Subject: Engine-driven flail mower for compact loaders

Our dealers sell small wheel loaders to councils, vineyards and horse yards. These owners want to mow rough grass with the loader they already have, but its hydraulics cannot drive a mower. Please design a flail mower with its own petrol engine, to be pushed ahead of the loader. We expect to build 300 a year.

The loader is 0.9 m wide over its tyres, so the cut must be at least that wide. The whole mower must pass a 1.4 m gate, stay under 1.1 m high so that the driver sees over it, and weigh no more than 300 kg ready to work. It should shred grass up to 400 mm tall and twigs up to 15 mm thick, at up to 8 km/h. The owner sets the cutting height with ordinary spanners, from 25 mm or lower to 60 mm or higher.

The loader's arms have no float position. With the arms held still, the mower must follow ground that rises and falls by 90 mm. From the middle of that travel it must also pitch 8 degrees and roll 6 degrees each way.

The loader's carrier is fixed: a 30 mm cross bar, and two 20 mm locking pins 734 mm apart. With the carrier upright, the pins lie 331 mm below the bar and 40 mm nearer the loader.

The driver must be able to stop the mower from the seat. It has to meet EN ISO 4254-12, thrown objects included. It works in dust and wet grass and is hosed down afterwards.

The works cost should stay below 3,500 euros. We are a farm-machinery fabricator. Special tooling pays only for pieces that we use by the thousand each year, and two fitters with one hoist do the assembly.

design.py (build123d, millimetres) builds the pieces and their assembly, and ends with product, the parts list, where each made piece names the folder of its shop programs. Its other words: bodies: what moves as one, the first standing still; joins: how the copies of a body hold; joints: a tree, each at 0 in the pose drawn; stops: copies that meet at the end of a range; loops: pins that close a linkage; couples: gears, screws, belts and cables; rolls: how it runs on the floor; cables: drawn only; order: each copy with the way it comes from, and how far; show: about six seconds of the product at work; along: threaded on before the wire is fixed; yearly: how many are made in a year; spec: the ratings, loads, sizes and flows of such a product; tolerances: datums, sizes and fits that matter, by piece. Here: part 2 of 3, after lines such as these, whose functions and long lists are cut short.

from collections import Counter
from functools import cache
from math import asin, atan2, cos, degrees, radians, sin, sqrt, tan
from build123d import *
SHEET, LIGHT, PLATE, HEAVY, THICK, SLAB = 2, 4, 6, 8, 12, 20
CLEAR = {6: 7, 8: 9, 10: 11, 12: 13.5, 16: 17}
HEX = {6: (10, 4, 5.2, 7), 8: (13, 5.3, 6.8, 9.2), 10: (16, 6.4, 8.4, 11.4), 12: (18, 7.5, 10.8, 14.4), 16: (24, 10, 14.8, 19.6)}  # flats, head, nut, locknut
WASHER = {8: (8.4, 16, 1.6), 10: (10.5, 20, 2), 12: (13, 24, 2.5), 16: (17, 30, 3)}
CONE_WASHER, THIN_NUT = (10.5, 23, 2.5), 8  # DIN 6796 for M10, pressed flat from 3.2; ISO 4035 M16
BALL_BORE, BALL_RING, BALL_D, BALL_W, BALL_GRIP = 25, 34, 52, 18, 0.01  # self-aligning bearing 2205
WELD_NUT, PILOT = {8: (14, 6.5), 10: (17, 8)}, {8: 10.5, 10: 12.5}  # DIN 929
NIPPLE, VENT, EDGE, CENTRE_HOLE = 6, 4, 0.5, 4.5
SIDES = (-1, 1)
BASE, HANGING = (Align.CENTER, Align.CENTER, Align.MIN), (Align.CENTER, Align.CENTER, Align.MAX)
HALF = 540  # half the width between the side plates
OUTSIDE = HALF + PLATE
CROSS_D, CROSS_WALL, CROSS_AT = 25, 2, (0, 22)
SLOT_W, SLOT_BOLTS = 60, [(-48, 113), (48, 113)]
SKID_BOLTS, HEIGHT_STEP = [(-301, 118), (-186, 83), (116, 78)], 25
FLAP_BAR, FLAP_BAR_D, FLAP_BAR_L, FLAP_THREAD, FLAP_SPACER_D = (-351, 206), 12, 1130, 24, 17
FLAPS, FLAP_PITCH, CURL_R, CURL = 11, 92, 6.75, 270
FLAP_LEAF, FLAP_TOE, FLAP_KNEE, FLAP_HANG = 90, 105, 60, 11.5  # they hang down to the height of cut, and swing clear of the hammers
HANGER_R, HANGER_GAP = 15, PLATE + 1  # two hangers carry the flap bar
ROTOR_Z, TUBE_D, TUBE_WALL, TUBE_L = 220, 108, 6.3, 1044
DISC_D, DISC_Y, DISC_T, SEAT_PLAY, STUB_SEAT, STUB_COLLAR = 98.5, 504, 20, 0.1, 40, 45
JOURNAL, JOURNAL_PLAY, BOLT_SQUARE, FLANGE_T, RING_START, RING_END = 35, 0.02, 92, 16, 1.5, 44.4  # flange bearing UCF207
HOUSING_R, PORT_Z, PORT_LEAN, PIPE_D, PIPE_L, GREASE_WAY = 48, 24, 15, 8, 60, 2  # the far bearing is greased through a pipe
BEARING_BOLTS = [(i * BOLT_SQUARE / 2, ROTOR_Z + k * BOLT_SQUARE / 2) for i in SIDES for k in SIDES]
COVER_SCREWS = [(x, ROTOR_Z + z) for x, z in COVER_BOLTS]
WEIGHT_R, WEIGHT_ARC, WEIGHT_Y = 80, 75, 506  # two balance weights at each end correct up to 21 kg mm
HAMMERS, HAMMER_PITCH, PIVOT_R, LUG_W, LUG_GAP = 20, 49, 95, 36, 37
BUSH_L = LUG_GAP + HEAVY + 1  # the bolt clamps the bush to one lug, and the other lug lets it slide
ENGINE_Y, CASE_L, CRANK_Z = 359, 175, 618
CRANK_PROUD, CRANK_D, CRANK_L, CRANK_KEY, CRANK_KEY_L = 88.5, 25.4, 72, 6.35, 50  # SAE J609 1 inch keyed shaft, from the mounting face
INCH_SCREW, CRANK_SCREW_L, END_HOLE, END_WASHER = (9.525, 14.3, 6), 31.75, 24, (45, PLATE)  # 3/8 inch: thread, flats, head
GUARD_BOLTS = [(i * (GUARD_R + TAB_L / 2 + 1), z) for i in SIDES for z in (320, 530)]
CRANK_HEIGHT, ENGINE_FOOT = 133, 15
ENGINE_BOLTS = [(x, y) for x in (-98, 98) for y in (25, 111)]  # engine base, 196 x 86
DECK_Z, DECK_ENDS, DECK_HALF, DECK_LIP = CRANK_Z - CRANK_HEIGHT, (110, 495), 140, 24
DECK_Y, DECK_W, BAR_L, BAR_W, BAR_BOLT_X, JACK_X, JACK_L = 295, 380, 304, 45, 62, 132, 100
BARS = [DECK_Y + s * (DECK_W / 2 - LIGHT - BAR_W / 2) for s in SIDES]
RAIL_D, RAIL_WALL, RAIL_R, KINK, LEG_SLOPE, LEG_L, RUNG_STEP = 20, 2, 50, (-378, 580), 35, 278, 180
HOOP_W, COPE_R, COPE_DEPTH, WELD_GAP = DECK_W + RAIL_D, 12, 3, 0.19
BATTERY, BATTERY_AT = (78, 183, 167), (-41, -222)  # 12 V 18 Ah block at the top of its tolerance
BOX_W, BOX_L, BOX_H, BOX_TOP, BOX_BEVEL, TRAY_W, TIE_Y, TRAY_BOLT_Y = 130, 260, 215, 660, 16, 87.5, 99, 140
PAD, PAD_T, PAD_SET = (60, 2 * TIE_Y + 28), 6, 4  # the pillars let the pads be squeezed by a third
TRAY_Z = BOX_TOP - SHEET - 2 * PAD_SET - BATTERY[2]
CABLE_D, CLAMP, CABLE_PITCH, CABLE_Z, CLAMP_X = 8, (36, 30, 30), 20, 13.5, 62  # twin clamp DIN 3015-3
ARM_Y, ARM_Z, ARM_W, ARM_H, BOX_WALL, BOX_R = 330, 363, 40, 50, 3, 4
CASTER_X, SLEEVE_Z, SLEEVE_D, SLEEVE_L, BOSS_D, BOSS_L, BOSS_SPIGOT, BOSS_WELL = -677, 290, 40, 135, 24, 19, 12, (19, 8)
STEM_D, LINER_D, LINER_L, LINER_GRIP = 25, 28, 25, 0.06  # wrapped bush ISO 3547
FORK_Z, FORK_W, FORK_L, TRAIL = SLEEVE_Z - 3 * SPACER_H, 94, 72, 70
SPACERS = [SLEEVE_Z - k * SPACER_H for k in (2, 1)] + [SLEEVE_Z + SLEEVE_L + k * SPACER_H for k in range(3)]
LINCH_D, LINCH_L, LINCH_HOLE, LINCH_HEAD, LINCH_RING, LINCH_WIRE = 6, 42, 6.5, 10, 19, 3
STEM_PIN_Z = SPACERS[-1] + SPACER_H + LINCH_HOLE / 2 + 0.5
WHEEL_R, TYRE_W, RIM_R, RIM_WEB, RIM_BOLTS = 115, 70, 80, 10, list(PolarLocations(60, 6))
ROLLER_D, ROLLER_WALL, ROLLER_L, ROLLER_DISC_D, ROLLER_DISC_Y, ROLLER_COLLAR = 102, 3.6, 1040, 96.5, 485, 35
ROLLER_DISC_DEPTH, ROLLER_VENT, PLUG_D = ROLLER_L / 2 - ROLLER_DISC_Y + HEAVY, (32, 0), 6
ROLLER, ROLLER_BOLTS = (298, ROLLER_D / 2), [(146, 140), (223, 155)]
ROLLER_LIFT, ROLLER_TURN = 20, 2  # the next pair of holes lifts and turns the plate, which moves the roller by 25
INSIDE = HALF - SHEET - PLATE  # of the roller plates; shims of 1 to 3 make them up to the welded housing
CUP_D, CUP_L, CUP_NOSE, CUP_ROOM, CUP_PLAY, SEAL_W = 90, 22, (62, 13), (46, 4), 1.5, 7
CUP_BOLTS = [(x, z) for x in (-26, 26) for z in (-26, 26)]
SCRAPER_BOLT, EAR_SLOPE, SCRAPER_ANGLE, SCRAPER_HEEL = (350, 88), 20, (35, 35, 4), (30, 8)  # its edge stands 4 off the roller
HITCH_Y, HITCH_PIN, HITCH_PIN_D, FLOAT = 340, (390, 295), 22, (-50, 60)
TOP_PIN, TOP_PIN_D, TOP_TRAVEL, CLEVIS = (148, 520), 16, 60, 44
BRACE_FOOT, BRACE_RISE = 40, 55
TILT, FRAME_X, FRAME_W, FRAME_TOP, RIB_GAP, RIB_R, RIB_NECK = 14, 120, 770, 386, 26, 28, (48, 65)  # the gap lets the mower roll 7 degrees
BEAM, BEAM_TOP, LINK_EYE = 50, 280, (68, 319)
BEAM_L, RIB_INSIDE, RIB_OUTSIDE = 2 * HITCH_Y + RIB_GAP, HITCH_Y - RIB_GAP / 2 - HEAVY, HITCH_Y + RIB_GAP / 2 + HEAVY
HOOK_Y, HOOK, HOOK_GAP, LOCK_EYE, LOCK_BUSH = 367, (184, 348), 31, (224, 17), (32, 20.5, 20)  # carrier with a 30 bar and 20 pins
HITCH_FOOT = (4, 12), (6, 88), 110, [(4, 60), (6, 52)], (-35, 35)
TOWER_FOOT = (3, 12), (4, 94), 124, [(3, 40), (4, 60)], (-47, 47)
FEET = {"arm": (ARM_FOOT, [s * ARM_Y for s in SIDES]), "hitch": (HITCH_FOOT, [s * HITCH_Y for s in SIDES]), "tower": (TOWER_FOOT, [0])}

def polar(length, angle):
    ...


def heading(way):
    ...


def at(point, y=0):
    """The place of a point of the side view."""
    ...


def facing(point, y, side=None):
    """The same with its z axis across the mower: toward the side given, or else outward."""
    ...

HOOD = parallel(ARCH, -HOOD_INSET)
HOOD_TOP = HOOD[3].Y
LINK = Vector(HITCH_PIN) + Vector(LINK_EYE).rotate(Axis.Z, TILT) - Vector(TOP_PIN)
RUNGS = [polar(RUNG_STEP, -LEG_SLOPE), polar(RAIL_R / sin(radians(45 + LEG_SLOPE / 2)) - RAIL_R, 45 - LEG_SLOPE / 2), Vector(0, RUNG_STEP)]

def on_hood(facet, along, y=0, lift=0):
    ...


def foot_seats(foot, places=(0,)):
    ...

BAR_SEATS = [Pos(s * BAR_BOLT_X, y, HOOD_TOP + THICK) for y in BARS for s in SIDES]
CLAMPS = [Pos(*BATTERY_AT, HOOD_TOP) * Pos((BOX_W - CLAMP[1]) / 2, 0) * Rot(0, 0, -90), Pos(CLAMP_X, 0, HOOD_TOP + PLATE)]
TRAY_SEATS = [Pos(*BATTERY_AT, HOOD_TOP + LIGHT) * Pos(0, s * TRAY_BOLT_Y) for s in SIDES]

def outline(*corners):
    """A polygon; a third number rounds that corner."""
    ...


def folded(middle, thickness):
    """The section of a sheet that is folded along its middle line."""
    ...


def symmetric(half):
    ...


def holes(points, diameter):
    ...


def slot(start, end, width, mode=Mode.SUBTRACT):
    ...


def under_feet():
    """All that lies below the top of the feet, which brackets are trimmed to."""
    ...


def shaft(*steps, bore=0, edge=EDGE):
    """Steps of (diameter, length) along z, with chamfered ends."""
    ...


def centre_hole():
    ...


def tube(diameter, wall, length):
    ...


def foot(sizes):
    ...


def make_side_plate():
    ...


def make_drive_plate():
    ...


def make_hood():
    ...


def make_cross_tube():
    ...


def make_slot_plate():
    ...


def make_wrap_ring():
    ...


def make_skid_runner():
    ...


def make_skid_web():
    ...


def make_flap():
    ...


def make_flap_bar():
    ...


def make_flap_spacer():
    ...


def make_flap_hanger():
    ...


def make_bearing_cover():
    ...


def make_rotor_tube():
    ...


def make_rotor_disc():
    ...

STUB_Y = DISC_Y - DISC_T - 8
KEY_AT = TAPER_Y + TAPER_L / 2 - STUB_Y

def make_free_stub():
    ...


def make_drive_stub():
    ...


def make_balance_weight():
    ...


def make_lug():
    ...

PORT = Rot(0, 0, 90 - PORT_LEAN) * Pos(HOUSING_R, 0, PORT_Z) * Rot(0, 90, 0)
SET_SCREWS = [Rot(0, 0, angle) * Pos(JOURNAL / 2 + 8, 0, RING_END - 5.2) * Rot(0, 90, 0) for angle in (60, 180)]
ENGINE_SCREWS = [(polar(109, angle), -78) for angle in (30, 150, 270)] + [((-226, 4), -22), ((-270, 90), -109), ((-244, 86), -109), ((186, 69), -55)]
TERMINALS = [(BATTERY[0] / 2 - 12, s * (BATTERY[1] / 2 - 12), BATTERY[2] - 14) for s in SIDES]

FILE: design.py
def make_roller_disc():
    with BuildPart() as part:
        shaft((ROLLER_DISC_D - 0.3, HEAVY), bore=BALL_BORE + 0.2, edge=0)
        with Locations(ROLLER_VENT):  # plugged after coating
            Hole(PLUG_D / 2)
    return part.part


ROLLER_BEARING_Y, ROLLER_SPIGOT = INSIDE - CUP_ROOM[1] - CUP_PLAY - BALL_W, 15

ROLLER_SEAT = ROLLER_SPIGOT + ROLLER_BEARING_Y - ROLLER_DISC_Y + BALL_W / 2


def make_roller_stub():
    with BuildPart() as part:
        shaft((BALL_BORE - 0.1, ROLLER_SPIGOT), (ROLLER_COLLAR, ROLLER_BEARING_Y - ROLLER_DISC_Y), (BALL_BORE + BALL_GRIP, BALL_W + 1), edge=1)
        chamfer(part.edges().group_by(SortBy.LENGTH)[-1].sort_by(Axis.Z)[-1], 1.5, 3.2)  # leads the seal on, lip first (DIN 3760)
        centre_hole()
    return part.part


def make_bearing_cup():
    length = CUP_L + CUP_NOSE[1]
    with BuildPart() as part:
        shaft((CUP_D, CUP_L), CUP_NOSE)
        with Locations((0, 0, length)):
            CounterBoreHole(CUP_ROOM[0] / 2, BALL_D / 2, length - CUP_ROOM[1])
        chamfer(part.edges().group_by(Axis.Z)[-1].sort_by(SortBy.RADIUS)[0], 1)
        with Locations(*CUP_BOLTS):
            Hole(8 / 2)
    return part.part


def make_shaft_seal():
    with BuildPart() as part:
        with BuildSketch(Plane.XZ):
            rim, lip = BALL_D / 2, ROLLER_COLLAR / 2
            add(outline((lip, 0), (rim, 0), (rim, SEAL_W), (rim - 2, SEAL_W), (rim - 2, 2), (lip + 3, 2), (lip + 3, SEAL_W - 1), (lip, SEAL_W - 1)))
        revolve(axis=Axis.Z)
    return part.part


ROLLER_SCREWS = [Vector(ROLLER) + Vector(p) for p in CUP_BOLTS] + [SCRAPER_BOLT]


def make_roller_plate():
    front = Vector(ROLLER_BOLTS[0])
    heights = [front + (Vector(p) - front + Vector(0, k * ROLLER_LIFT)).rotate(Axis.Z, k * ROLLER_TURN) for p in ROLLER_BOLTS for k in (-1, 0, 1)]
    with BuildPart() as part:
        with BuildSketch(Plane.XZ):
            add(outline((132, 104, 12), (164, 104, 10), (270, 6, 30), (300, 2, 60), (336, 12, 30), (374, 100, 16), (262, 136, 10), (240, 196, 16), (132, 176, 12)))
            holes(heights, CLEAR[12] - 0.5)
            holes(ROLLER_SCREWS, CLEAR[8])
            holes([ROLLER], NIPPLE)
        extrude(amount=PLATE / 2, both=True)
    return part.part


def make_roller_shim():
    with BuildPart() as part:
        with BuildSketch(Plane.XZ):
            slot(*ROLLER_BOLTS, 26, Mode.ADD)
            holes(ROLLER_BOLTS, CLEAR[12])
        extrude(amount=SHEET / 2, both=True)
    return part.part


def make_scraper():
    blade, back, wall = SCRAPER_ANGLE
    with BuildPart() as part:
        with BuildSketch(Plane.XZ):
            add(outline((0, 0), (blade, 0), (blade, wall), (wall, wall), (wall, back), (0, back)))
        extrude(amount=INSIDE - HEAVY, both=True)
    return part.part


def make_scraper_ear():
    with BuildPart() as part:
        with BuildSketch(Plane.XZ):
            add(outline((-34, -14), (-2, -32), (28, -10, 6), (48, -27, 2), (58, -19, 2), (48, -4, 6), (49, 16, 2), (-14, 16, 13)))
            holes([(Vector(ROLLER) - Vector(SCRAPER_BOLT)).rotate(Axis.Z, EAR_SLOPE)], CUP_D + 0.6)  # this saddle on the cup keeps it from turning
            holes([(0, 0)], 8)
        extrude(amount=HEAVY / 2, both=True)
    return part.part


# Hitch

def make_hitch_foot():
    return foot(HITCH_FOOT)


def make_hitch_bracket():
    x, z = HITCH_PIN
    with BuildPart() as part:
        with BuildSketch(Plane.XZ):
            add(outline((166, 380), (300, 218), (425, 201, 28), (425, 375, 15), (328, 428, 30), (166, 428, 14)))
            add(under_feet(), mode=Mode.SUBTRACT)
            slot((x, z + FLOAT[0] + 0.5), (x, z + FLOAT[1] - 0.5), HITCH_PIN_D + 1)
            holes([(283, 397)], 32)  # lashing eye; a crane needs slings round the caster arms as well
        extrude(amount=HEAVY / 2, both=True)
    return part.part


def make_hitch_brace():
    with BuildPart() as part:
        with BuildSketch():
            add(outline(*symmetric([(75, 0), (60, Vector(BRACE_FOOT, BRACE_RISE).length)])))
        extrude(amount=PLATE)
    return part.part


def make_tower_foot():
    with BuildPart() as part:
        add(foot(TOWER_FOOT))
        with Locations(CLAMPS[1]):
            Hole(CLEAR[6] / 2)
    return part.part


def make_tower_plate():
    x, z = TOP_PIN
    with BuildPart() as part:
        with BuildSketch(Plane.XZ):
            add(outline((-76, 400), (166, 400), (166, 428), (238, 482, 15), (238, 548, 12), (58, 548, 20), (-76, 444)))
            add(outline((10, 400), (96, 400), (96, 456, 6), (10, 456, 6)), mode=Mode.SUBTRACT)  # way for the battery cables
            add(under_feet(), mode=Mode.SUBTRACT)
            slot((x - TOP_TRAVEL + 0.5, z), (x + TOP_TRAVEL - 0.5, z), TOP_PIN_D + 1)
        extrude(amount=HEAVY / 2, both=True)
    return part.part


PIN_HEAD, PIN_PLAY, PIN_TAIL = 6, 4, 12


def clevis_pin(diameter, gap):
    hole = gap + 2 * HEAVY + PIN_PLAY
    with BuildPart() as part:
        shaft((diameter + 8, PIN_HEAD), (diameter, hole + PIN_TAIL), edge=1.5)
        with Locations(Plane.YZ * Pos(0, PIN_HEAD + hole)):
            Hole(LINCH_HOLE / 2)
    return part.part


def make_hitch_pin():
    return clevis_pin(HITCH_PIN_D, RIB_GAP)  # the diameter of ISO 730 category 1


def make_top_pin():
    return clevis_pin(TOP_PIN_D, CLEVIS + WASHER[16][2])  # for the eyes of a category 0 top link


def make_top_link():
    half = LINK.length / 2
    with BuildPart() as part:
        with BuildSketch():  # barrel and threaded shanks
            add(outline(*symmetric([(half - 15, 0), (half - 15, 10), (82, 10), (82, 13), (55, 16)])))
        revolve(axis=Axis.X)
        with BuildSketch(Plane.YZ.offset(82)):  # lock nut
            RegularPolygon(14, 6, major_radius=False, rotation=30)
        extrude(amount=9)
        with Locations((0, 0, -36)):  # tommy bar
            Cylinder(3.5, 126)
        with Locations(Plane.XZ), GridLocations(2 * half, 0, 2, 1):  # ball eyes
            Cylinder(22, 24)
            Cylinder(13, 35)
            Hole(TOP_PIN_D / 2 + 0.15)
    return part.part


# Adapter

def make_back_frame():
    middle, top = FRAME_X + HEAVY / 2, FRAME_TOP - HEAVY / 2
    with BuildPart() as part:
        with BuildSketch(Plane.XZ):
            add(folded([(middle, -42), (middle, top), (FRAME_X + 52, top)], HEAVY))
        extrude(amount=FRAME_W / 2, both=True)
        with BuildSketch(Plane.YZ):  # open between its legs
            add(outline(*symmetric([(RIB_INSIDE - 10, -50), (RIB_INSIDE - 10, BEAM_TOP - 20, 30)])))
        extrude(amount=2 * FRAME_X, mode=Mode.SUBTRACT)
    return part.part


def hitch_cheek(*top):
    with BuildPart() as part:
        with BuildSketch(Plane.XZ):
            with BuildLine():
                eye = CenterArc((0, 0), RIB_R, 123, 147)
                Polyline(eye @ 1, (FRAME_X, -RIB_R), *top, RIB_NECK, eye @ 0)
            make_face()
            holes([(0, 0)], HITCH_PIN_D + 0.6)
        extrude(amount=HEAVY / 2, both=True)
    return part.part


def make_rib():
    return hitch_cheek((FRAME_X, 355), (FRAME_X - 4, 355), (RIB_NECK[0], 258))


def make_clevis_lug():
    return hitch_cheek((FRAME_X, RIB_NECK[1]))


def make_rib_gusset():
    with BuildPart() as part:
        with BuildSketch():
            add(outline((0, 0), (0, 20), (-6, 20), (-55, 5), (-55, 0)))
        extrude(amount=HEAVY / 2, both=True)
    return part.part


def make_beam():
    with BuildPart() as part:
        with BuildSketch(Plane.XZ):
            RectangleRounded(BEAM, BEAM, BOX_R)
            RectangleRounded(BEAM - 2 * BOX_WALL, BEAM - 2 * BOX_WALL, BOX_R - BOX_WALL, mode=Mode.SUBTRACT)
        extrude(amount=BEAM_L / 2, both=True)
        Cylinder(VENT / 2, BEAM, align=HANGING, mode=Mode.SUBTRACT)
    return part.part


def make_top_lug():
    x, z = LINK_EYE
    with BuildPart() as part:
        with BuildSketch(Plane.XZ):
            add(outline((x - 36, BEAM_TOP, 36), (FRAME_X, BEAM_TOP), (FRAME_X, 2 * z - BEAM_TOP), (x - 36, 2 * z - BEAM_TOP, 36)))
            holes([LINK_EYE], CLEAR[16])
        extrude(amount=HEAVY / 2, both=True)
    return part.part


def hook_outline():
    (x, z), front, top, throat = HOOK, FRAME_X + HEAVY, FRAME_TOP - HEAVY, HOOK_GAP / 2
    with BuildSketch() as sketch:
        with BuildLine():
            eye = CenterArc(LOCK_EYE, 25, -90, 104)
            inner, outer = CenterArc(HOOK, throat, 0, 180), CenterArc(HOOK, top - z, 0, 90)
            Polyline(eye @ 1, (x - throat, z - 18), inner @ 1)
            Polyline(inner @ 0, (x + throat + 5, z - 26), (x + top - z, z - 26), outer @ 0)
            Polyline(outer @ 1, (front + 11, top), (front, top - 11), (front, (eye @ 0).Y), eye @ 0)
        make_face()
    return sketch.sketch


def make_hook_plate():
    with BuildPart() as part:
        with BuildSketch(Plane.XZ):
            add(hook_outline())
            holes([LOCK_EYE], LOCK_BUSH[0] + 2 * WELD_GAP)
        extrude(amount=HEAVY / 2, both=True)
    return part.part


def make_hook_cheek():
    with BuildPart() as part:
        with BuildSketch(Plane.XZ):  # thickens the hook on its inner side
            add(hook_outline())
        extrude(amount=SLAB / 2, both=True)
        split(bisect_by=Plane.XY.offset(HOOK[1] - 28))
    return part.part


def make_lock_bush():
    diameter, bore, length = LOCK_BUSH
    with BuildPart() as part:
        shaft((diameter, length), bore=bore, edge=1)
    return part.part


# Fasteners

def hexagon(flats, height):
    with BuildPart() as part:
        shaft((flats * 1.16, height), edge=flats * 0.07)
        with BuildSketch():
            RegularPolygon(flats / 2, 6, major_radius=False)
        extrude(amount=height, mode=Mode.INTERSECT)
    return part.part


def make_screw(diameter, flats, head, length):
    with BuildPart() as part:
        add(hexagon(flats, head))
        Cylinder(diameter / 2, length, align=HANGING)
    return part.part


def make_bolt(size, length):
    return make_screw(size, *HEX[size][:2], length)


def make_locknut(size):
    flats, _, nut, height = HEX[size]
    with BuildPart() as part:
        add(hexagon(flats, nut))
        with Locations((0, 0, nut)):
            Cone(0.47 * flats, 0.4 * flats, height - nut, align=BASE)
        Hole(size / 2)
    return part.part


def make_nut(size, flats, height):
    with BuildPart() as part:
        add(hexagon(flats, height))
        Hole(size / 2)
    return part.part


def make_weld_nut(size):
    with BuildPart() as part:
        add(hexagon(*WELD_NUT[size]))
        Cylinder(PILOT[size] / 2 - 0.1, 0.9, align=HANGING)
        Hole(size / 2)
    return part.part


def make_washer(bore, outside, thickness):
    return tube(outside, (outside - bore) / 2, thickness)


def make_ring(diameter, bore, width):
    with BuildPart() as part:
        shaft((diameter, width), bore=bore)
    return part.part


def make_set_screw(size, length=8):
    with BuildPart() as part:
        Cylinder(size / 2, length, align=HANGING)
        with BuildSketch():
            RegularPolygon(size / 4, 6, major_radius=False)
        extrude(amount=-size / 2, mode=Mode.SUBTRACT)
    return part.part


def make_grease_nipple():
    with BuildPart() as part:
        add(hexagon(7, 3))
        with BuildSketch(Plane.XZ):
            add(outline((0, -5), (NIPPLE / 2, -5), (NIPPLE / 2, 3), (2.2, 6), (3.2, 8), (2, 10), (0, 10)))
        revolve(axis=Axis.Z)
    return part.part


# Places

ENGINE = Pos(0, ENGINE_Y, CRANK_Z)
ENGINE_SEATS = [ENGINE * Pos(x, y, ENGINE_FOOT - CRANK_HEIGHT) for x, y in ENGINE_BOLTS]
ADAPTER = at(HITCH_PIN) * Rot(0, -TILT, 0)

BRUSH_GUARD, TRAY = at(KINK, DECK_Y), Pos(*BATTERY_AT, TRAY_Z)
BELT_GUARD = facing((0, (ROTOR_Z + CRANK_Z) / 2), OUTSIDE)
SCRAPER = at(SCRAPER_BOLT) * Rot(0, EAR_SLOPE, 0)
ROTOR, CRANK, AXLE = (0, ROTOR_Z), (0, CRANK_Z), (CASTER_X + TRAIL, WHEEL_R)
WHEELS = [facing(AXLE, s * ARM_Y, -1) * Rot(0, 0, 36) for s in SIDES]
# Each four hammers balance; turning each four on by a fifth of a turn cancels their moments too
PIVOTS = [at(ROTOR, (k - (HAMMERS - 1) / 2) * HAMMER_PITCH) * Rot(0, 90 * k + 72 * (k // 4), 0) * Pos(PIVOT_R, 0) * Rot(180, 0, 0) for k in range(HAMMERS)]

FLAP_PLACES = [at(FLAP_BAR, k * FLAP_PITCH + HANGER_GAP * ((k > 1) - (k < -1))) * Rot(0, FLAP_HANG, 0) for k in range(-(FLAPS // 2), FLAPS // 2 + 1)]
HANGERS = [at(FLAP_BAR, s * (3 * FLAP_PITCH + HANGER_GAP) / 2) * Rot(0, -heading(HOOD[1] - HOOD[0]), 0) for s in SIDES]
PILLARS = [TRAY * Pos(0, s * TIE_Y) for s in SIDES]
WELD_NUTS = [*[facing(p, -HALF, 1) for p in COVER_SCREWS], *[facing(p, HALF, -1) for p in GUARD_BOLTS]]
JACKS = [Pos(s * JACK_X, y, DECK_Z) for y in BARS for s in SIDES]
BEARINGS = [facing(ROTOR, -OUTSIDE), facing(ROTOR, OUTSIDE) * Rot(0, 0, 90)]
STOP_BUTTON, THROTTLE = Pos(-30, 205, HOOD_TOP), Pos(-50, 86, HOOD_TOP)


def both_sides(points, y, way=1):
    return [facing(p, s * y, s * way) for s in SIDES for p in points]


def on_casters(*heights):
    return [Pos(CASTER_X, s * ARM_Y, z) for s in SIDES for z in heights]


BOSSES = [p * Pos(-SLEEVE_D / 2 - BOSS_L, 0) * Rot(0, 90, 0) for p in on_casters(SLEEVE_Z + SLEEVE_L / 2)]
ROLLER_BEARINGS = both_sides([ROLLER], ROLLER_BEARING_Y)
NIPPLES = [*[p * Pos(0, 0, BOSS_WELL[1]) * Rot(180, 0, 0) for p in BOSSES], *both_sides([ROLLER], INSIDE + PLATE),
           BEARINGS[0] * PORT, BEARINGS[1] * PORT * Pos(0, 0, PIPE_L)]
WEIGHTS = [p * Rot(0, 0, turn) for p in both_sides([ROTOR], WEIGHT_Y) for turn in (0, 180)]
BRACES = [on_hood(5, 79, s * HITCH_Y, PLATE) * Rot(0, 0, turn) * Pos(0, -HEAVY / 2 - BRACE_FOOT) * Rot(heading(Vector(BRACE_FOOT, BRACE_RISE)), 0, 0)
          for s in SIDES for turn in (0, 180)]
# Pins are placed by the face that their tail comes out of
HITCH_PINS = [at(HITCH_PIN) * Rot(-90 * s, 0, 0) * Pos(0, 0, RIB_OUTSIDE) for s in SIDES]
TOP_PINS = [eye * Rot(-90 * s, 0, 0) * Pos(0, 0, CLEVIS / 2 + HEAVY) for s, eye in zip(SIDES, (at(TOP_PIN), ADAPTER * at(LINK_EYE)))]
LINCH_PINS = on_casters(STEM_PIN_Z) + [p * Pos(0, 0, PIN_PLAY) for p in HITCH_PINS] + [p * Pos(0, 0, WASHER[16][2] + PIN_PLAY) for p in TOP_PINS]


def head_side(pivot):
    """The plain lugs and the bolt heads face the middle, so that the outer hammers can be changed in the housing."""
    return -1 if pivot.position.Y > 0 else 1


def lug_places(side):
    return [Pos(0, side * head_side(p) * (LUG_GAP + HEAVY) / 2) * p * Pos(-PIVOT_R, 0) for p in PIVOTS]


HAMMER_SEATS = [facing((p.position.X, p.position.Z), p.position.Y + head_side(p) * (LUG_GAP / 2 + HEAVY), head_side(p)) for p in PIVOTS]

# What goes with a bolt: the washer under its head, the washer under its nut, and the nut
SCREWED, BARE, PLAIN = ("Washer", None, None), (None, None, "Locknut"), ("Washer", None, "Locknut")
WASHED, SPRUNG, HARD = ("Washer", "Washer", "Locknut"), ("Washer", "Cone washer", "Locknut"), ("Washer 300 HV", "Washer 300 HV", "Hammer nut")

# Bolted joints, of class 8.8 unless the piece names another: thread, length, grip, what goes with it, seats of the heads
BOLTED = {
    **{name: (10, 30, PLATE + LIGHT, SPRUNG, foot_seats(*feet)) for name, feet in FEET.items()},
    "deck": (10, 35, THICK + LIGHT, SPRUNG, BAR_SEATS),
    "tray": (10, 30, 2 * LIGHT, SPRUNG, TRAY_SEATS),
    "cover": (8, 20, None, SCREWED, [facing(p, -OUTSIDE - LIGHT) for p in COVER_SCREWS]),
    "engine front": (10, 30, None, SCREWED, ENGINE_SEATS[:2]),
    "engine rear": (10, 30, None, SCREWED, ENGINE_SEATS[2:]),
    "slot plates": (12, 25, None, SCREWED, both_sides(SLOT_BOLTS, OUTSIDE)),
    "skids": (12, 30, 2 * PLATE, PLAIN, both_sides(SKID_BOLTS, OUTSIDE)),
    "roller plates": (12, 40, OUTSIDE - INSIDE, WASHED, both_sides(ROLLER_BOLTS, OUTSIDE)),
    "bearings": (12, 40, None, SCREWED, both_sides(BEARING_BOLTS, OUTSIDE + FLANGE_T)),
    "roller": (8, 20, None, SCREWED, both_sides(ROLLER_SCREWS, INSIDE + PLATE)),
    "belt guard": (8, 20, None, SCREWED, [facing(p, OUTSIDE + LIGHT) for p in GUARD_BOLTS]),
    "battery": (8, 20, None, SCREWED, [p * Pos(0, 0, BOX_TOP - TRAY_Z) for p in PILLARS]),
    "clamp 1": (6, 45, CLAMP[2] + LIGHT, BARE, [CLAMPS[0] * Pos(0, 0, CLAMP[2])]),
    "clamp 2": (6, 50, CLAMP[2] + PLATE + LIGHT, BARE, [CLAMPS[1] * Pos(0, 0, CLAMP[2])]),
    **{f"hammer {k}": (12, 80, HEAVY + BUSH_L, HARD, [seat]) for k, seat in enumerate(HAMMER_SEATS, 1)},
    **{f"axle {k}": (16, 120, FORK_W, PLAIN, [wheel * Pos(0, 0, FORK_W / 2)]) for k, wheel in enumerate(WHEELS, 1)},
}


def bolt_name(size, length, grip):
    return f"Bolt M{size}x{length}" if grip else f"Screw M{size}x{length}, nylon patch"


def list_fasteners():
    """Joint, copy, place and travel of every washer, bolt and locknut."""
    count = Counter()
    for joint, (size, length, grip, (top, bottom, nut), seats) in BOLTED.items():
        above, below = ((CONE_WASHER if kind == "Cone washer" else WASHER[size])[2] if kind else 0 for kind in (top, bottom))
        stack = [(f"{top} M{size}", Pos(), 5)] if top else []
        stack.append((bolt_name(size, length, grip), Pos(0, 0, above), length))
        stack += [(f"{kind} M{size}", Pos(0, 0, -grip - drop) * Rot(180, 0, 0), max(length - grip, 25)) for kind, drop in ((bottom, 0), (nut, below)) if kind]
        for piece, shift, travel in stack:
            for seat in seats:
                count[piece] += 1
                yield joint, f"{piece}-{count[piece]}", seat * shift, travel


FASTENERS = list(list_fasteners())


def copies(piece, places):
    return [place * piece for place in places]


def fastener_places(piece):
    return [place for _, copy, place, _ in FASTENERS if copy.startswith((piece + "-", piece + ","))]


# Names of copies and steps of assembly

UP, DOWN, FRONT, REAR, NEAR, FAR = (0, 0, 1), (0, 0, -1), (-1, 0, 0), (1, 0, 0), (0, -1, 0), (0, 1, 0)
ENDS = [(1, NEAR, FAR), (2, FAR, NEAR)]  # number, outward, inward
STUBS = {1: "Free stub-1", 2: "Drive stub-1"}
JACK, PLUG = "Jack screw, thread lock", "Vent plug, thread sealant"


def named(piece, count, batch=1):
    return [f"{piece}-{(batch - 1) * count + k + 1}" for k in range(count)]


def linch(k):
    return [f"Linch pin-{k}", f"Linch ring-{k}"]


def bolts(joint):
    return [copy for name, copy, *_ in FASTENERS if name.startswith(joint)]


def way(place, local=UP):
    return tuple(round(v, 6) for v in (place * Pos(local)).position - place.position)


def put(names, side=UP, travel=150):
    return {"put": [names] if isinstance(names, str) else names, "from": side, "travel": travel}


def secure(k):
    """The linch pin is pushed in, and its ring snapped down."""
    pin, ring = linch(k)
    return [put(pin, way(LINCH_PINS[k - 1], FRONT), 60), put(ring, way(LINCH_PINS[k - 1]), 40)]


def group(name, first, *steps):
    return {"group": name, "steps": [{"put": [first]}, *steps]}


def fasten(joint, heads=(), nuts=()):
    """Steps for a joint's washers, bolts and nuts; heads, nuts: their further way out of a closed place."""
    steps = {}
    for name, copy, place, travel in FASTENERS:
        if name == joint:
            kind, out = copy.split()[0], way(place, (0, 0, travel))
            steps.setdefault((kind, out), {"put": [], "path": [out, *(nuts if kind == "Locknut" else heads)]})["put"].append(copy)
    return steps.values()


def joined(kind, first, *others):
    return [[first, other, kind] for other in others]


def hinge(name, on, place, axis=FAR, **more):
    return {"name": name, "type": "hinge", "on": on, "moves": name, "at": place.position, "axis": axis, **more}


def made(material, finish, *names):
    return {name: {"folder": name.lower().replace(" ", "_"), "material": material, "finish": finish} for name in names}


def unit(name, **more):
    return lambda finish, material, grams, **own: {"bought": name, "finish": finish, "material": material, "grams": grams, **more, **own}


def thread(size, pitch, start, end, male=False):
    return {"male": male, "d": size, "pitch": pitch, "from": start, "to": end}


def fit(size, diameter, z):
    return {"general": "ISO 2768-mK", "features": [{"at": [0, diameter / 2, z], "size": size, "ra": 1.6}]}


def cable(diameter, *route):
    return {"d": diameter, "finish": "black rubber", "through": [["frame", *point] for point in route]}


def battery_cable(side, *end):
    """Down inside the cover, round under the tray, through both clamps and behind the deck to the engine."""
    x, y, z = (TRAY * Pos(0, 0, PAD_SET) * Pos(TERMINALS[side > 0])).position
    lane = -side * CABLE_PITCH / 2
    clamped = [((clamp * Pos(lane, s * CLAMP[1] / 2, CABLE_Z)).position, way(clamp, FAR)) for clamp in CLAMPS for s in SIDES]
    return cable(CABLE_D, ((x + 1.5, y, z + 7), REAR), ((13, y, z - 20), DOWN), ((13, y, TRAY_Z - 8), DOWN),
                 ((-36, BATTERY_AT[1] + 40 * side, 446), (0, -side, 0)), *clamped,
                 ((120, 75 - lane, 452), REAR), ((BAR_L / 2 + 28 + lane, 150, 455), FAR), *end)


S235, S355, STEEL = "mild steel S235", "structural steel S355", "steel"
UNF = (INCH_SCREW[0], 25.4 / 24)
GREY, BLACK, ZINC = "#9a9b9d paint", "#1f2022 paint", "zinc steel"
engine = unit("petrol engine 420 cc 10 kW 3600 rpm with 12 V starter, key switch and idle switch, without recoil rope")
clutch = unit("centrifugal clutch 25.4 bore, 2 x SPB 118, engages at 2100 rpm")
pulley = unit("V-pulley SPB 170-2 with taper bush 2012, 35 bore")
wheel = unit("solid-tyre wheel 230 x 70 with bolted split rim and ball bearings, 16 bore")
linch_pin = unit("linch pin 6 x 42 with spring ring, DIN 11023")
flange_bearing = unit("flange bearing unit UCF207")
roller_bearing = unit("self-aligning ball bearing 2205")
ENGINE_PARTS = ["Engine-1", "Crankshaft-1", "Fan cover-1", "Fan screen-1", "Fuel tank-1", "Air cleaner-1", "Muffler-1", "Key box-1",
                *named("Engine screw", len(ENGINE_SCREWS))]
ON_BACK_FRAME = ["Beam-1", *[f"{piece}-{k}" for piece in ("Rib", "Clevis lug", "Rib gusset", "Top lug", "Hook plate", "Hook cheek") for k in (1, 2)]]
PULLEY_PARTS = ["Rotor pulley-1", "Taper bush-1", *named("Taper screw", 2)]
WHEEL_PARTS = {k: [f"Tyre-{k}", f"Rim-{k}", f"Back rim-{k}", *named("Rim bolt", len(RIM_BOLTS), k), *named("Rim nut", len(RIM_BOLTS), k)] for k in (1, 2)}
HAMMER_SWING, PITCH = (-133.9, 128.4), (-10.1, 10.8)

PIECES = {
    **made(S355, GREY, "Side plate", "Drive plate", "Flap hanger", "Back frame", "Rib", "Clevis lug", "Rib gusset", "Top lug",
           "Hook plate", "Hook cheek", "Lock bush"),
    **made(S235, GREY, "Hood", "Cross tube", "Beam", "Battery tray", "Battery pillar", "Guard tongue"),
    **made(S355, BLACK, "Skid runner", "Skid web", "Slot plate", "Rotor tube", "Rotor disc", "Free stub", "Drive stub", "Lug", "Bush lug",
           "Roller disc", "Roller stub", "Roller plate", "Scraper", "Scraper ear", "Arm foot", "Sleeve", "Deck", "Deck foot", "Deck cheek", "Hoop",
           "Hitch foot", "Hitch bracket", "Hitch brace", "Tower foot", "Tower plate"),
    **made(S235, BLACK, "Wrap ring", "Balance weight", "Bearing cover", "Lower guard band", "Upper guard band", "Guard face", "Guard tab", "Rung", "Stay", "Battery cover",
           "Cover end", "Arm", "Arm gusset", "Grease boss", "Roller tube"),
    **made(S355, ZINC, "Fork crown", "Fork cheek", "Stem", "Spacer", "End washer", "Bearing cup"),
    **made(S235, ZINC, "Flap", "Flap bar", "Flap spacer", "Roller shim"),
    **made("steel C45", ZINC, "Hitch pin", "Top pin"),
    **made("alloy steel 42CrMo4", BLACK, "Hammer"),
    **made("case-hardening steel 16MnCr5", "blackened steel", "Hammer bush"),
    **made("foam", "black rubber", "Battery pad"),  # closed-cell EPDM
    "Engine": engine("aluminium", "aluminium", 25000),
    "Crankshaft": engine(STEEL, STEEL, 1000, threads=[thread(*UNF, (0, 0, CRANK_L), (0, 0, CRANK_L - END_HOLE))]),
    "Fan cover": engine(BLACK, STEEL, 1300),
    "Fan screen": engine("#2c2e31 paint", STEEL, 900),
    "Fuel tank": engine(BLACK, STEEL, 1900),
    "Air cleaner": engine("#2c2e31 plastic", "PP", 700),
    "Muffler": engine(BLACK, STEEL, 2300),
    "Key box": engine("#2c2e31 plastic", "PP", 400),
    "Engine screw": engine(ZINC, STEEL, 5),
    "Throttle lever": unit("friction hand throttle with magnet foot and 3 m cable")("#2c2e31 plastic", "PA6", 100),
    "Stop button": unit("engine stop button with magnet foot and two-core coiled lead, 3 m")("#c0281e plastic", "PA6", 250),
    "Clutch hub": clutch(STEEL, STEEL, 1200),
    "Clutch drum": clutch(ZINC, STEEL, 2100),
    "Rotor pulley": pulley("blackened steel", "cast iron", 3300),
    "Taper bush": pulley(STEEL, "cast iron", 650),
    "Taper screw": pulley("blackened steel", STEEL, 12),
    "Tyre": wheel("black rubber", "rubber", 1400),
    "Rim": wheel(BLACK, STEEL, 550),
    "Back rim": wheel(BLACK, STEEL, 550),
    "Rim bolt": wheel(ZINC, STEEL, 14),
    "Rim nut": wheel(ZINC, STEEL, 5),
    "Wheel sleeve": wheel(ZINC, STEEL, 160),
    "Flange bearing": flange_bearing("#3f8f68 paint", "cast iron", 1200, threads=[thread(NIPPLE, 1, PORT.position, (PORT * Pos(0, 0, -8)).position)]),
    "Bearing ring": flange_bearing(STEEL, STEEL, 280, threads=[thread(8, 1, p.position, (p * Pos(0, 0, -8)).position) for p in SET_SCREWS]),
    "Roller inner ring": roller_bearing(STEEL, STEEL, 50),
    "Roller outer ring": roller_bearing(STEEL, STEEL, 110),
    "Shaft seal": unit("shaft seal 35 x 52 x 7, DIN 3760 A")("black rubber", "rubber NBR", 15),  # its lip faces the dirt, and lets spent grease out
    "Belt": unit("cogged V-belt XPB 1250")("black rubber", "rubber", 240),
    "Cable clamp": unit("twin clamp 8/8 with cover plate, DIN 3015-3")("black plastic", "PP", 30),
    "Battery": unit("sealed lead battery 12 V 18 Ah")("black plastic", "ABS", 5400),
    "Top link": unit("top link category 0 with lock nut, set to 252 between eyes")("#d8d2b0 paint", STEEL, 1100),
    "Linch pin": linch_pin(ZINC, STEEL, 17),
    "Linch ring": linch_pin(ZINC, "spring steel", 6),
    "Sleeve bush": unit("wrapped bronze bush 25 x 28 x 25, ISO 3547")("bronze", "bronze", 27),
    "Pulley key": unit("parallel key 10 x 8 x 32, DIN 6885")(STEEL, STEEL, 19),
    "Clutch key": unit("parallel key 6.35 x 6.35 x 50")(STEEL, STEEL, 16),
    "Grease nipple": unit("grease nipple M6, DIN 71412")(ZINC, STEEL, 3, threads=[thread(NIPPLE, 1, (0, 0, 0), (0, 0, -5), True)]),
    "Grease pipe": unit("grease nipple extension M6 x 60")(
        ZINC, STEEL, 20, threads=[thread(NIPPLE, 1, (0, 0, 0), (0, 0, -5), True), thread(NIPPLE, 1, (0, 0, PIPE_L), (0, 0, PIPE_L - 8))]),
    "Weld nut": unit("hexagon weld nut M8, DIN 929")(GREY, S235, 6, threads=[thread(8, 1.25, (0, 0, 0), (0, 0, WELD_NUT[8][1]))]),
    "Deck nut": unit("hexagon weld nut M10, DIN 929")(BLACK, S235, 10, threads=[thread(10, 1.5, (0, 0, 0), (0, 0, WELD_NUT[10][1]))]),
    "Set screw": unit("knurled cup-point set screw M8 x 1, 8 long")(STEEL, STEEL, 2, threads=[thread(8, 1, (0, 0, 0), (0, 0, -8), True)]),
    "Crank screw": unit("hexagon screw 3/8-24 UNF x 1 1/4, nylon patch")(ZINC, STEEL, 24, threads=[thread(*UNF, (0, 0, 0), (0, 0, -CRANK_SCREW_L), True)]),
    "Bolt M12x80": unit("hexagon bolt M12 x 80, class 10.9, ISO 4014, zinc flake")(ZINC, STEEL, 84, threads=[thread(12, 1.75, (0, 0, -50), (0, 0, -80), True)]),
    "Bolt M16x120": unit("hexagon bolt M16 x 120, class 8.8, ISO 4014")(ZINC, STEEL, 215, threads=[thread(16, 2, (0, 0, -82), (0, 0, -120), True)]),
    "Hammer nut M12": unit("nylon-insert nut M12, class 10, ISO 7040")(ZINC, STEEL, 18, threads=[thread(12, 1.75, (0, 0, 0), (0, 0, HEX[12][2]))]),
    "Washer 300 HV M12": {"bought": "ISO7089 M12", "finish": ZINC},
    "Cone washer M10": unit("conical spring washer 10, DIN 6796, zinc flake")(ZINC, "spring steel", 6.5),
    JACK: {"bought": f"ISO4017 M16x{JACK_L}", "finish": ZINC},
    "Jack nut": {"bought": "ISO4035 M16", "finish": ZINC},
    "Jack washer": {"bought": "ISO7089 M16", "finish": ZINC},
    "Jack locknut": {"bought": "ISO7040 M16", "finish": ZINC},
    PLUG: {"bought": "ISO4026 M6x8"},
    "Flap bar washer": {"bought": "ISO7089 M12"},
    "Flap bar nut": {"bought": "ISO7040 M12"},
    "Top pin washer": {"bought": "ISO7089 M16"},
    **{bolt_name(size, length, grip): {"bought": f"ISO4017 M{size}x{length}", "finish": ZINC} for size, length, grip, *_ in BOLTED.values() if length <= 50},
    **{f"Washer M{size}": {"bought": f"ISO7089 M{size}", "finish": ZINC} for size in WASHER},
    **{f"Locknut M{size}": {"bought": f"ISO7040 M{size}", "finish": ZINC} for size in (6, 10, 12, 16)},
}

# Welds are MIG fillets, stitched along skids and guards; the guard's bands are butt-welded, and the weld nuts projection-welded
JOINS = [
    *joined("weld", "Hood-1", "Side plate-1", "Drive plate-1", *named("Flap hanger", 2)),
    *joined("weld", "Side plate-1", *named("Weld nut", 4)),
    *joined("weld", "Drive plate-1", *named("Weld nut", 4, 2), "Guard tongue-1"),
    *joined("weld", "Cross tube-1", "Side plate-1", "Drive plate-1", "Hood-1"),
    *joined("weld", "Rotor tube-1", *named("Rotor disc", 2), *named("Lug", HAMMERS), *named("Bush lug", HAMMERS), *named("Balance weight", 4)),
    *joined("weld", "Guard face-1", "Lower guard band-1", "Upper guard band-1"),
    *joined("weld", "Lower guard band-1", "Upper guard band-1", "Guard tab-1", "Guard tab-3"),
    *joined("weld", "Upper guard band-1", "Guard tab-2", "Guard tab-4"),
    *joined("weld", "Deck-1", *named("Deck nut", 4)),
    *joined("weld", "Hoop-1", *named("Rung", 3), "Stay-3"),
    *joined("weld", "Stay-1", "Rung-1", "Rung-2"),
    *joined("weld", "Stay-2", "Rung-2", "Rung-3"),
    *joined("weld", "Stay-3", "Rung-3"),
    *joined("weld", "Battery tray-1", *named("Battery pillar", 2)),
    *joined("weld", "Battery cover-1", *named("Cover end", 2)),
    *joined("weld", "Scraper-1", *named("Scraper ear", 2)),
    *joined("weld", "Tower foot-1", *named("Tower plate", 2)),
    *joined("weld", "Back frame-1", *ON_BACK_FRAME),
    *joined("weld", "Beam-1", *named("Rib", 2), *named("Top lug", 2)),
    ["Taper bush-1", "Drive stub-1", "clamp"],
    ["Stop button-1", "Hood-1", "magnet"],
    ["Throttle lever-1", "Hood-1", "magnet"],
    *[[*linch(k + 1), "snap"] for k in range(len(LINCH_PINS))],  # the ring comes hinged in its pin and springs shut
]

for k in (1, 2):
    JOINS += [
        *joined("weld", f"Deck cheek-{k}", f"Deck foot-{k}", "Hoop-1"),
        *joined("weld", f"Slot plate-{k}", f"Wrap ring-{k}"),
        *joined("weld", f"Skid web-{k}", f"Skid runner-{k}"),
        *joined("weld", f"Rotor disc-{k}", STUBS[k]),
        *joined("weld", f"Arm-{k}", f"Arm foot-{k}", f"Sleeve-{k}", *named("Arm gusset", 2, k)),
        *joined("weld", f"Arm foot-{k}", *named("Arm gusset", 2, k)),
        *joined("weld", f"Sleeve-{k}", f"Grease boss-{k}"),
        *joined("weld", f"Fork crown-{k}", *named("Fork cheek", 2, k), f"Stem-{k}"),
        *joined("weld", f"Roller disc-{k}", "Roller tube-1", f"Roller stub-{k}"),
        *joined("weld", f"Hitch bracket-{k}", f"Hitch foot-{k}", *named("Hitch brace", 2, k)),
        *joined("weld", f"Hitch foot-{k}", *named("Hitch brace", 2, k)),
        *joined("weld", f"Rib-{k}", f"Rib gusset-{k}"),
        *joined("weld", f"Hook plate-{k}", f"Hook cheek-{k}", f"Lock bush-{k}"),
        *joined("press", f"Sleeve-{k}", *named("Sleeve bush", 2, k)),
        *joined("press", f"Roller stub-{k}", f"Roller inner ring-{k}"),
        *joined("press", f"Bearing cup-{k}", f"Shaft seal-{k}"),
    ]

BODIES = {
    "frame": [],
    "crank": ["Crankshaft-1", "Clutch key-1", "Clutch hub-1", "Clutch drum-1", "End washer-1", "Crank screw-1"],
    "rotor": ["Rotor tube-1", *STUBS.values(), *named("Rotor disc", 2), *named("Balance weight", 4), *named("Lug", HAMMERS), *named("Bush lug", HAMMERS),
              *named("Hammer bush", HAMMERS), *bolts("hammer"), *named("Bearing ring", 2), *named("Set screw", 4), "Pulley key-1", *PULLEY_PARTS],
    "roller": ["Roller tube-1", *named("Roller disc", 2), *named("Roller stub", 2), *named("Roller inner ring", 2), *named(PLUG, 2)],
    "adapter": ["Back frame-1", *ON_BACK_FRAME, *named("Lock bush", 2), *named("Hitch pin", 2), "Top pin-2", "Top pin washer-2",
                *linch(3), *linch(4), *linch(6)],
    "link": ["Top link-1", "Top pin-1", "Top pin washer-1", *linch(5)],
    **{f"caster {k}": [f"Fork crown-{k}", *named("Fork cheek", 2, k), f"Stem-{k}", *linch(k), f"Wheel sleeve-{k}", *named("Spacer", len(SPACERS), k), *bolts(f"axle {k}")] for k in (1, 2)},
    **{f"wheel {k}": WHEEL_PARTS[k] for k in (1, 2)},
    **{f"hammer {k + 1}": [f"Hammer-{k + 1}"] for k in range(HAMMERS)},
    **{f"flap {k + 1}": [f"Flap-{k + 1}"] for k in range(FLAPS)},
}

JOINTS = [
    hinge("crank", "frame", at(CRANK, HALF)),
    hinge("rotor", "frame", at(ROTOR)),
    hinge("roller", "frame", at(ROLLER)),
    # The loader's carrier holds the adapter, which sinks onto its stops when uncoupled; the pitch is that at the drawn height
    {"name": "float", "type": "turn-slide", "on": "frame", "moves": "adapter", "at": ADAPTER.position, "axis": UP, "about": FAR,
     "range": {"slide": FLOAT, "turn": PITCH}, "holds_by": "load"},
    hinge("link", "adapter", ADAPTER * at(LINK_EYE)),
    *[hinge(f"caster {k}", "frame", place, UP) for k, place in enumerate(on_casters(SLEEVE_Z), 1)],
    *[hinge(f"wheel {k}", f"caster {k}", place) for k, place in enumerate(WHEELS, 1)],
    *[hinge(f"hammer {k}", "rotor", place, range=HAMMER_SWING, holds_by="load") for k, place in enumerate(PIVOTS, 1)],
    *[hinge(f"flap {k}", "frame", place, slack=True) for k, place in enumerate(FLAP_PLACES, 1)],
]

# The housing, and what is bolted to the hood while its inside is open
ORDER = [
    group("near side", "Side plate-1", put(named("Weld nut", 4), FAR)), group("far side", "Drive plate-1", put(named("Weld nut", 4, 2), NEAR), put("Guard tongue-1", FAR)),
    group("housing", "Hood-1", put("Cross tube-1", DOWN), put(named("Flap hanger", 2), DOWN), put("@near side", NEAR), put("@far side", FAR)),
    {"put": ["@housing"]},
    group("tower", "Tower foot-1", put("Tower plate-1"), put("Tower plate-2")), put("@tower"), *fasten("tower"),
]
for k in (1, 2):
    ORDER += [
        group(f"arm {k}", f"Arm foot-{k}", put(f"Arm-{k}", FRONT), put(named("Arm gusset", 2, k), FRONT),
              put(f"Sleeve-{k}", FRONT), put(f"Grease boss-{k}", FRONT),
              put(f"Sleeve bush-{2 * k - 1}", DOWN), put(f"Sleeve bush-{2 * k}"), put(f"Grease nipple-{k}", FRONT)),
        group(f"hitch {k}", f"Hitch foot-{k}", put(f"Hitch bracket-{k}"), put(f"Hitch brace-{2 * k - 1}", NEAR), put(f"Hitch brace-{2 * k}", FAR)),
        put(f"@arm {k}"), put(f"@hitch {k}"),
    ]
KNEE = BRUSH_GUARD * at(RUNGS[1] + RUNGS[1].normalized() * RAIL_R)
DOWN_LEG = at(polar(1, -LEG_SLOPE)).position
ORDER += [
    *fasten("arm"), *fasten("hitch"),
    group("brush guard", "Hoop-1", put("Stay-3", DOWN),
          {"put": ["Rung-3"], "path": [(0, 0, -10), (-100, 0, 0)], "turn": {"at": (BRUSH_GUARD * at(RUNGS[2], COPE_R)).position, "axis": REAR, "angle": 20}},
          put("Stay-2", DOWN), {**put("Rung-2", DOWN_LEG, LEG_L), "turn": {"at": KNEE.position, "axis": NEAR, "angle": 45 - LEG_SLOPE / 2}},
          put("Stay-1", DOWN_LEG), put("Rung-1", DOWN_LEG)),
    {"group": "deck feet", "steps": [{"put": ["@brush guard"]}, put(named("Deck cheek", 2), REAR), put(named("Deck foot", 2), REAR), put(named(JACK, 4), DOWN)]},
    put("@deck feet"), *fasten("deck"), put(named("Jack nut", 4)), put(named("Jack washer", 4)),
    group("deck", "Deck-1", put(named("Deck nut", 4), DOWN)), put("@deck", UP, 60), put(named("Jack washer", 4, 2)), put(named("Jack locknut", 4)),
    put(named("Cable clamp", 2)), *fasten("clamp 1"), *fasten("clamp 2"),  # with the cables in them
    group("tray", "Battery tray-1", put(named("Battery pillar", 2))), put("@tray"), *fasten("tray"),
]

# The lugs are welded in pairs on a gauge pin, in an indexing jig, and the journals are ground. On the balancing machine the two weights at each
# end are slid toward each other from their neutral places, as drawn, until the rotor meets G16 of ISO 21940 in both planes; there they are welded
for k, outward, inward in ENDS:
    ORDER += [group(f"rotor end {k}", f"Rotor disc-{k}", put(STUBS[k], outward)), group(f"slot plate {k}", f"Slot plate-{k}", put(f"Wrap ring-{k}", inward))]
ORDER += [
    group("rotor", "Rotor tube-1", *[put([f"Lug-{k}", f"Bush lug-{k}"], way(place, REAR), 30) for k, place in enumerate(PIVOTS, 1)],
          put("@rotor end 1", NEAR), put("@rotor end 2", FAR), *[put(named("Balance weight", 2, k), outward) for k, outward, _ in ENDS],
          *[step for k, (pivot, seat) in enumerate(zip(PIVOTS, HAMMER_SEATS), 1)
            for step in (put(f"Hammer-{k}", way(pivot, REAR), 60), put(f"Hammer bush-{k}", way(seat, DOWN), BUSH_L), *fasten(f"hammer {k}"))],
          put("@slot plate 1", NEAR), put("@slot plate 2", FAR)),
    put("@rotor", DOWN, 400), *fasten("slot plates"),
    *[put([f"Flange bearing-{k}", f"Bearing ring-{k}"], outward) for k, outward, _ in ENDS], *fasten("bearings"),
    *[put(f"Set screw-{k}", way(place), 12) for k, place in enumerate([side * p for side in both_sides([ROTOR], OUTSIDE) for p in SET_SCREWS], 1)],
    put("Grease pipe-1", way(NIPPLES[5]), 20), *[put(f"Grease nipple-{k}", way(NIPPLES[k - 1]), 20) for k in (5, 6)],
    put("Bearing cover-1", NEAR), *fasten("cover"),
    put(named("Flap", FLAPS), DOWN), put(named("Flap spacer", 2), DOWN), put("Flap bar-1", NEAR, FLAP_BAR_L),
]

# Skids, casters and roller
for k, outward, inward in ENDS:
    spacers = named("Spacer", len(SPACERS), k)
    ORDER += [
        put(f"Flap bar washer-{k}", outward), put(f"Flap bar nut-{k}", outward),
        group(f"skid {k}", f"Skid runner-{k}", put(f"Skid web-{k}")), put(f"@skid {k}", DOWN),
        {"group": f"wheel {k}", "steps": [{"put": [*WHEEL_PARTS[k], f"Wheel sleeve-{k}"]}]},
        group(f"caster {k}", f"Fork crown-{k}", put(f"Stem-{k}"), put(named("Fork cheek", 2, k), DOWN), put(f"@wheel {k}", DOWN), *fasten(f"axle {k}"), *[put(name, UP, 250) for name in spacers[:2]]),
        put(f"@caster {k}", DOWN, 250), *[put(name) for name in spacers[2:]], *secure(k),
        group(f"roller end {k}", f"Roller disc-{k}", put(f"Roller stub-{k}", outward)),
        group(f"cup {k}", f"Bearing cup-{k}", put([f"Roller inner ring-{k}", f"Roller outer ring-{k}"], inward), put(f"Shaft seal-{k}", inward)),
    ]
ORDER += [
    group("scraper", "Scraper-1", put("Scraper ear-1", NEAR), put("Scraper ear-2", FAR)),
    group("roller", "Roller tube-1", put("@roller end 1", NEAR), put("@roller end 2", FAR),
          *[put(name, outward) for k, outward, _ in ENDS for name in (f"{PLUG}-{k}", f"@cup {k}", f"Roller plate-{k}", f"Grease nipple-{k + 2}")],
          put("@scraper", REAR), *fasten("roller")),
    put("@roller", (0.8, 0, -0.6), 300), put(named("Roller shim", 2), REAR, 300), *fasten("roller plates"), *fasten("skids", nuts=[(100, 0, 0), (0, 0, -150)]),
]

# Engine, belt drive, guards and battery
PAST_JACK = (0, 14, 12)
ORDER += [
    {"put": ENGINE_PARTS, "path": [[0, -110, 0], [0, 0, 400]]},
    *fasten("engine front", heads=[PAST_JACK, (-100, 0, 0), (0, -1200, 0)]), *fasten("engine rear", heads=[PAST_JACK, (300, 0, 0)]), put("Stop button-1"), put("Throttle lever-1"),
    put("Clutch key-1", FRONT, 20), put(["Clutch hub-1", "Clutch drum-1"], FAR), put("End washer-1", FAR), put("Crank screw-1", FAR),
    put("Pulley key-1", FRONT, 20), put(PULLEY_PARTS, FAR),
    {"put": named("Belt", 2), "in_place": "wound"},  # endless: they are laid in the grooves while the deck is down
    group("belt guard", "Guard face-1", put("Lower guard band-1", NEAR), put("Upper guard band-1", NEAR), put(named("Guard tab", 4), NEAR)),
    put("@belt guard", FAR), *fasten("belt guard"),
    put("Battery pad-1", UP, 200), put("Battery-1", UP, 200), put("Battery pad-2"),
    group("battery cover", "Battery cover-1", put("Cover end-1", FRONT), put("Cover end-2", REAR)), put("@battery cover", UP, 250), *fasten("battery"),
]

# Adapter and top link
AHEAD, BEHIND = way(ADAPTER, FRONT), way(ADAPTER, REAR)
ORDER += [
    group("adapter", "Back frame-1", put(named("Rib", 2), AHEAD), put(named("Clevis lug", 2), AHEAD), put("Beam-1", AHEAD), put(named("Top lug", 2), AHEAD),
          put(named("Rib gusset", 2), AHEAD), put(named("Hook plate", 2), BEHIND), put(named("Hook cheek", 2), BEHIND),
          put("Lock bush-1", NEAR), put("Lock bush-2", FAR)),
    put("@adapter", REAR), put("Hitch pin-1", FAR, 75), put("Hitch pin-2", NEAR, 75), *secure(3), *secure(4),
    put("Top link-1", (-0.6, 0, 0.8), 200),
]
for k, outward, inward in ENDS:
    ORDER += [put(f"Top pin-{k}", inward, 82), put(f"Top pin washer-{k}", outward), *secure(k + 4)]

# Minus ends under an engine screw, plus at the solenoid; the key box holds the fuse of key and charging circuit. Lugs and boots are left out
CABLES = [
    battery_cable(1, ((172, 330, 490), (0, 0.6, 0.8)), ((148, ENGINE_Y + 25, 520), FRONT), ((108, ENGINE_Y + 25, DECK_Z + ENGINE_FOOT + 5), FRONT)),
    battery_cable(-1, ((190, 350, 460), FAR), ((175, ENGINE_Y + 50, 520), UP), ((175, ENGINE_Y + 50, CRANK_Z - 26), UP)),
    cable(12, ((175, ENGINE_Y - 25, CRANK_Z + 15), DOWN), ((175, ENGINE_Y - 30, 545), DOWN), ((137, 270, 518), (-0.8, -0.6, 0)),
          ((STOP_BUTTON * Pos(18, 0, 26)).position, FRONT)),
    cable(6, ((-100, ENGINE_Y - 75, CRANK_Z + 140), NEAR), ((-100, 215, 700), DOWN), ((-45, 88, 540), DOWN),  # throttle
          ((THROTTLE * Pos(8, 0, 42)).position, DOWN)),
]

product = {
    "name": "Engine-driven flail mower",
    "yearly": 300,
    "pieces": PIECES,
    "bodies": BODIES,
    "joins": JOINS,
    "joints": JOINTS,
    "stops": [*[{"joint": "float.slide", "at": end, "between": ["Hitch pin-1", "Hitch bracket-1"]} for end in FLOAT],
              *[{"joint": "float.turn", "at": end, "between": ["Top pin-1", "Tower plate-1"]} for end in PITCH],
              *[{"joint": f"hammer {k}", "at": end, "between": [f"Hammer-{k}", stop]}
                for k in range(1, HAMMERS + 1) for end, stop in zip(HAMMER_SWING, (f"Lug-{k}", "Rotor tube-1"))]],
    "loops": [{"between": ["frame", "link"], "type": "slot", "at": at(TOP_PIN).position, "axis": FAR, "along": REAR}],
    "couples": [{"follows": "rotor", "drive": "crank", "between": ["Rotor pulley-1", "Clutch drum-1"], "belt": "Belt-1"}],
    "rolls": {"along": FRONT, "wheels": [["wheel 1", "Tyre-1"], ["wheel 2", "Tyre-2"], ["roller", "Roller tube-1"]]},
    "cables": CABLES,
    "order": ORDER,
    "tolerances": {"Drive stub": fit("js7", JOURNAL - JOURNAL_PLAY, KEY_AT),
                   "Free stub": fit("js7", JOURNAL - JOURNAL_PLAY, OUTSIDE + FLANGE_T - STUB_Y),
                   "Roller stub": fit("js6", BALL_BORE + BALL_GRIP, ROLLER_SEAT),
                   "Bearing cup": fit("H7", BALL_D, CUP_L / 2),
                   "Sleeve": fit("H7", LINER_D, LINER_L / 2)},
    "spec": {"size": [1330, None, 940], "grams": 260000, "volts": 12, "rpm": 3600, "use": "vehicle, outdoor",
             "loads": [{"joint": "rotor", "newton_metres": 38}],
             "flows": [{"of": "grease", "in": (NIPPLES[5] * Pos(0, 0, -10)).position, "out": (NIPPLES[5] * Pos(0, 0, -PIPE_L - 20)).position, "bore": GREASE_WAY}]},
    "show": [{"move": {"crank": 720}, "seconds": 1.5},
             {"move": {"crank": 2880, "roll": 400}, "seconds": 2.5, "steady": True},
             {"move": {"crank": 3600, "float.slide": FLOAT[1], "float.turn": 0, "caster 1": 40, "caster 2": 40}, "seconds": 1},
             {"move": {"crank": 4320, "float.slide": 0, "float.turn": 0, "caster 1": 0, "caster 2": 0}, "seconds": 1}],
}

if __name__ == "__main__":
    assembly = Compound(children=[
        Pos(0, -HALF - PLATE / 2) * make_side_plate(),  # Side plate-1
        Pos(0, HALF + PLATE / 2) * make_drive_plate(),  # Drive plate-1
        Pos() * make_hood(),  # Hood-1
        on_hood(*CROSS_AT, HALF, -LIGHT - CROSS_D / 2) * Rot(90, 0, 0) * make_cross_tube(),  # Cross tube-1
        *copies(make_slot_plate(), [Rot(0, 0, 90 - 90 * s) * Pos(0, HALF - THICK / 2) for s in SIDES]),  # Slot plate
        *copies(make_wrap_ring(), both_sides([ROTOR], HALF - THICK, -1)),  # Wrap ring
        *copies(make_skid_runner(), [Pos(0, s * (HALF - PLATE / 2)) for s in SIDES]),  # Skid runner
        *copies(make_skid_web(), [Pos(0, s * (HALF - PLATE / 2)) for s in SIDES]),  # Skid web
        *copies(make_flap_hanger(), HANGERS),  # Flap hanger
        *copies(make_flap(), FLAP_PLACES),  # Flap
        facing(FLAP_BAR, -FLAP_BAR_L / 2, 1) * make_flap_bar(),  # Flap bar-1
        *copies(make_flap_spacer(), both_sides([FLAP_BAR], HALF, -1)),  # Flap spacer
        *copies(make_washer(*WASHER[12]), both_sides([FLAP_BAR], OUTSIDE)),  # Flap bar washer
        *copies(make_locknut(12), both_sides([FLAP_BAR], OUTSIDE + WASHER[12][2])),  # Flap bar nut
        facing(ROTOR, -OUTSIDE) * make_bearing_cover(),  # Bearing cover-1

        facing(ROTOR, -TUBE_L / 2, 1) * make_rotor_tube(),  # Rotor tube-1
        *copies(make_rotor_disc(), both_sides([ROTOR], DISC_Y - DISC_T)),  # Rotor disc
        facing(ROTOR, -STUB_Y) * make_free_stub(),  # Free stub-1
        facing(ROTOR, STUB_Y) * make_drive_stub(),  # Drive stub-1
        *copies(make_balance_weight(), WEIGHTS),  # Balance weight
        *copies(make_lug(), lug_places(1)),  # Lug
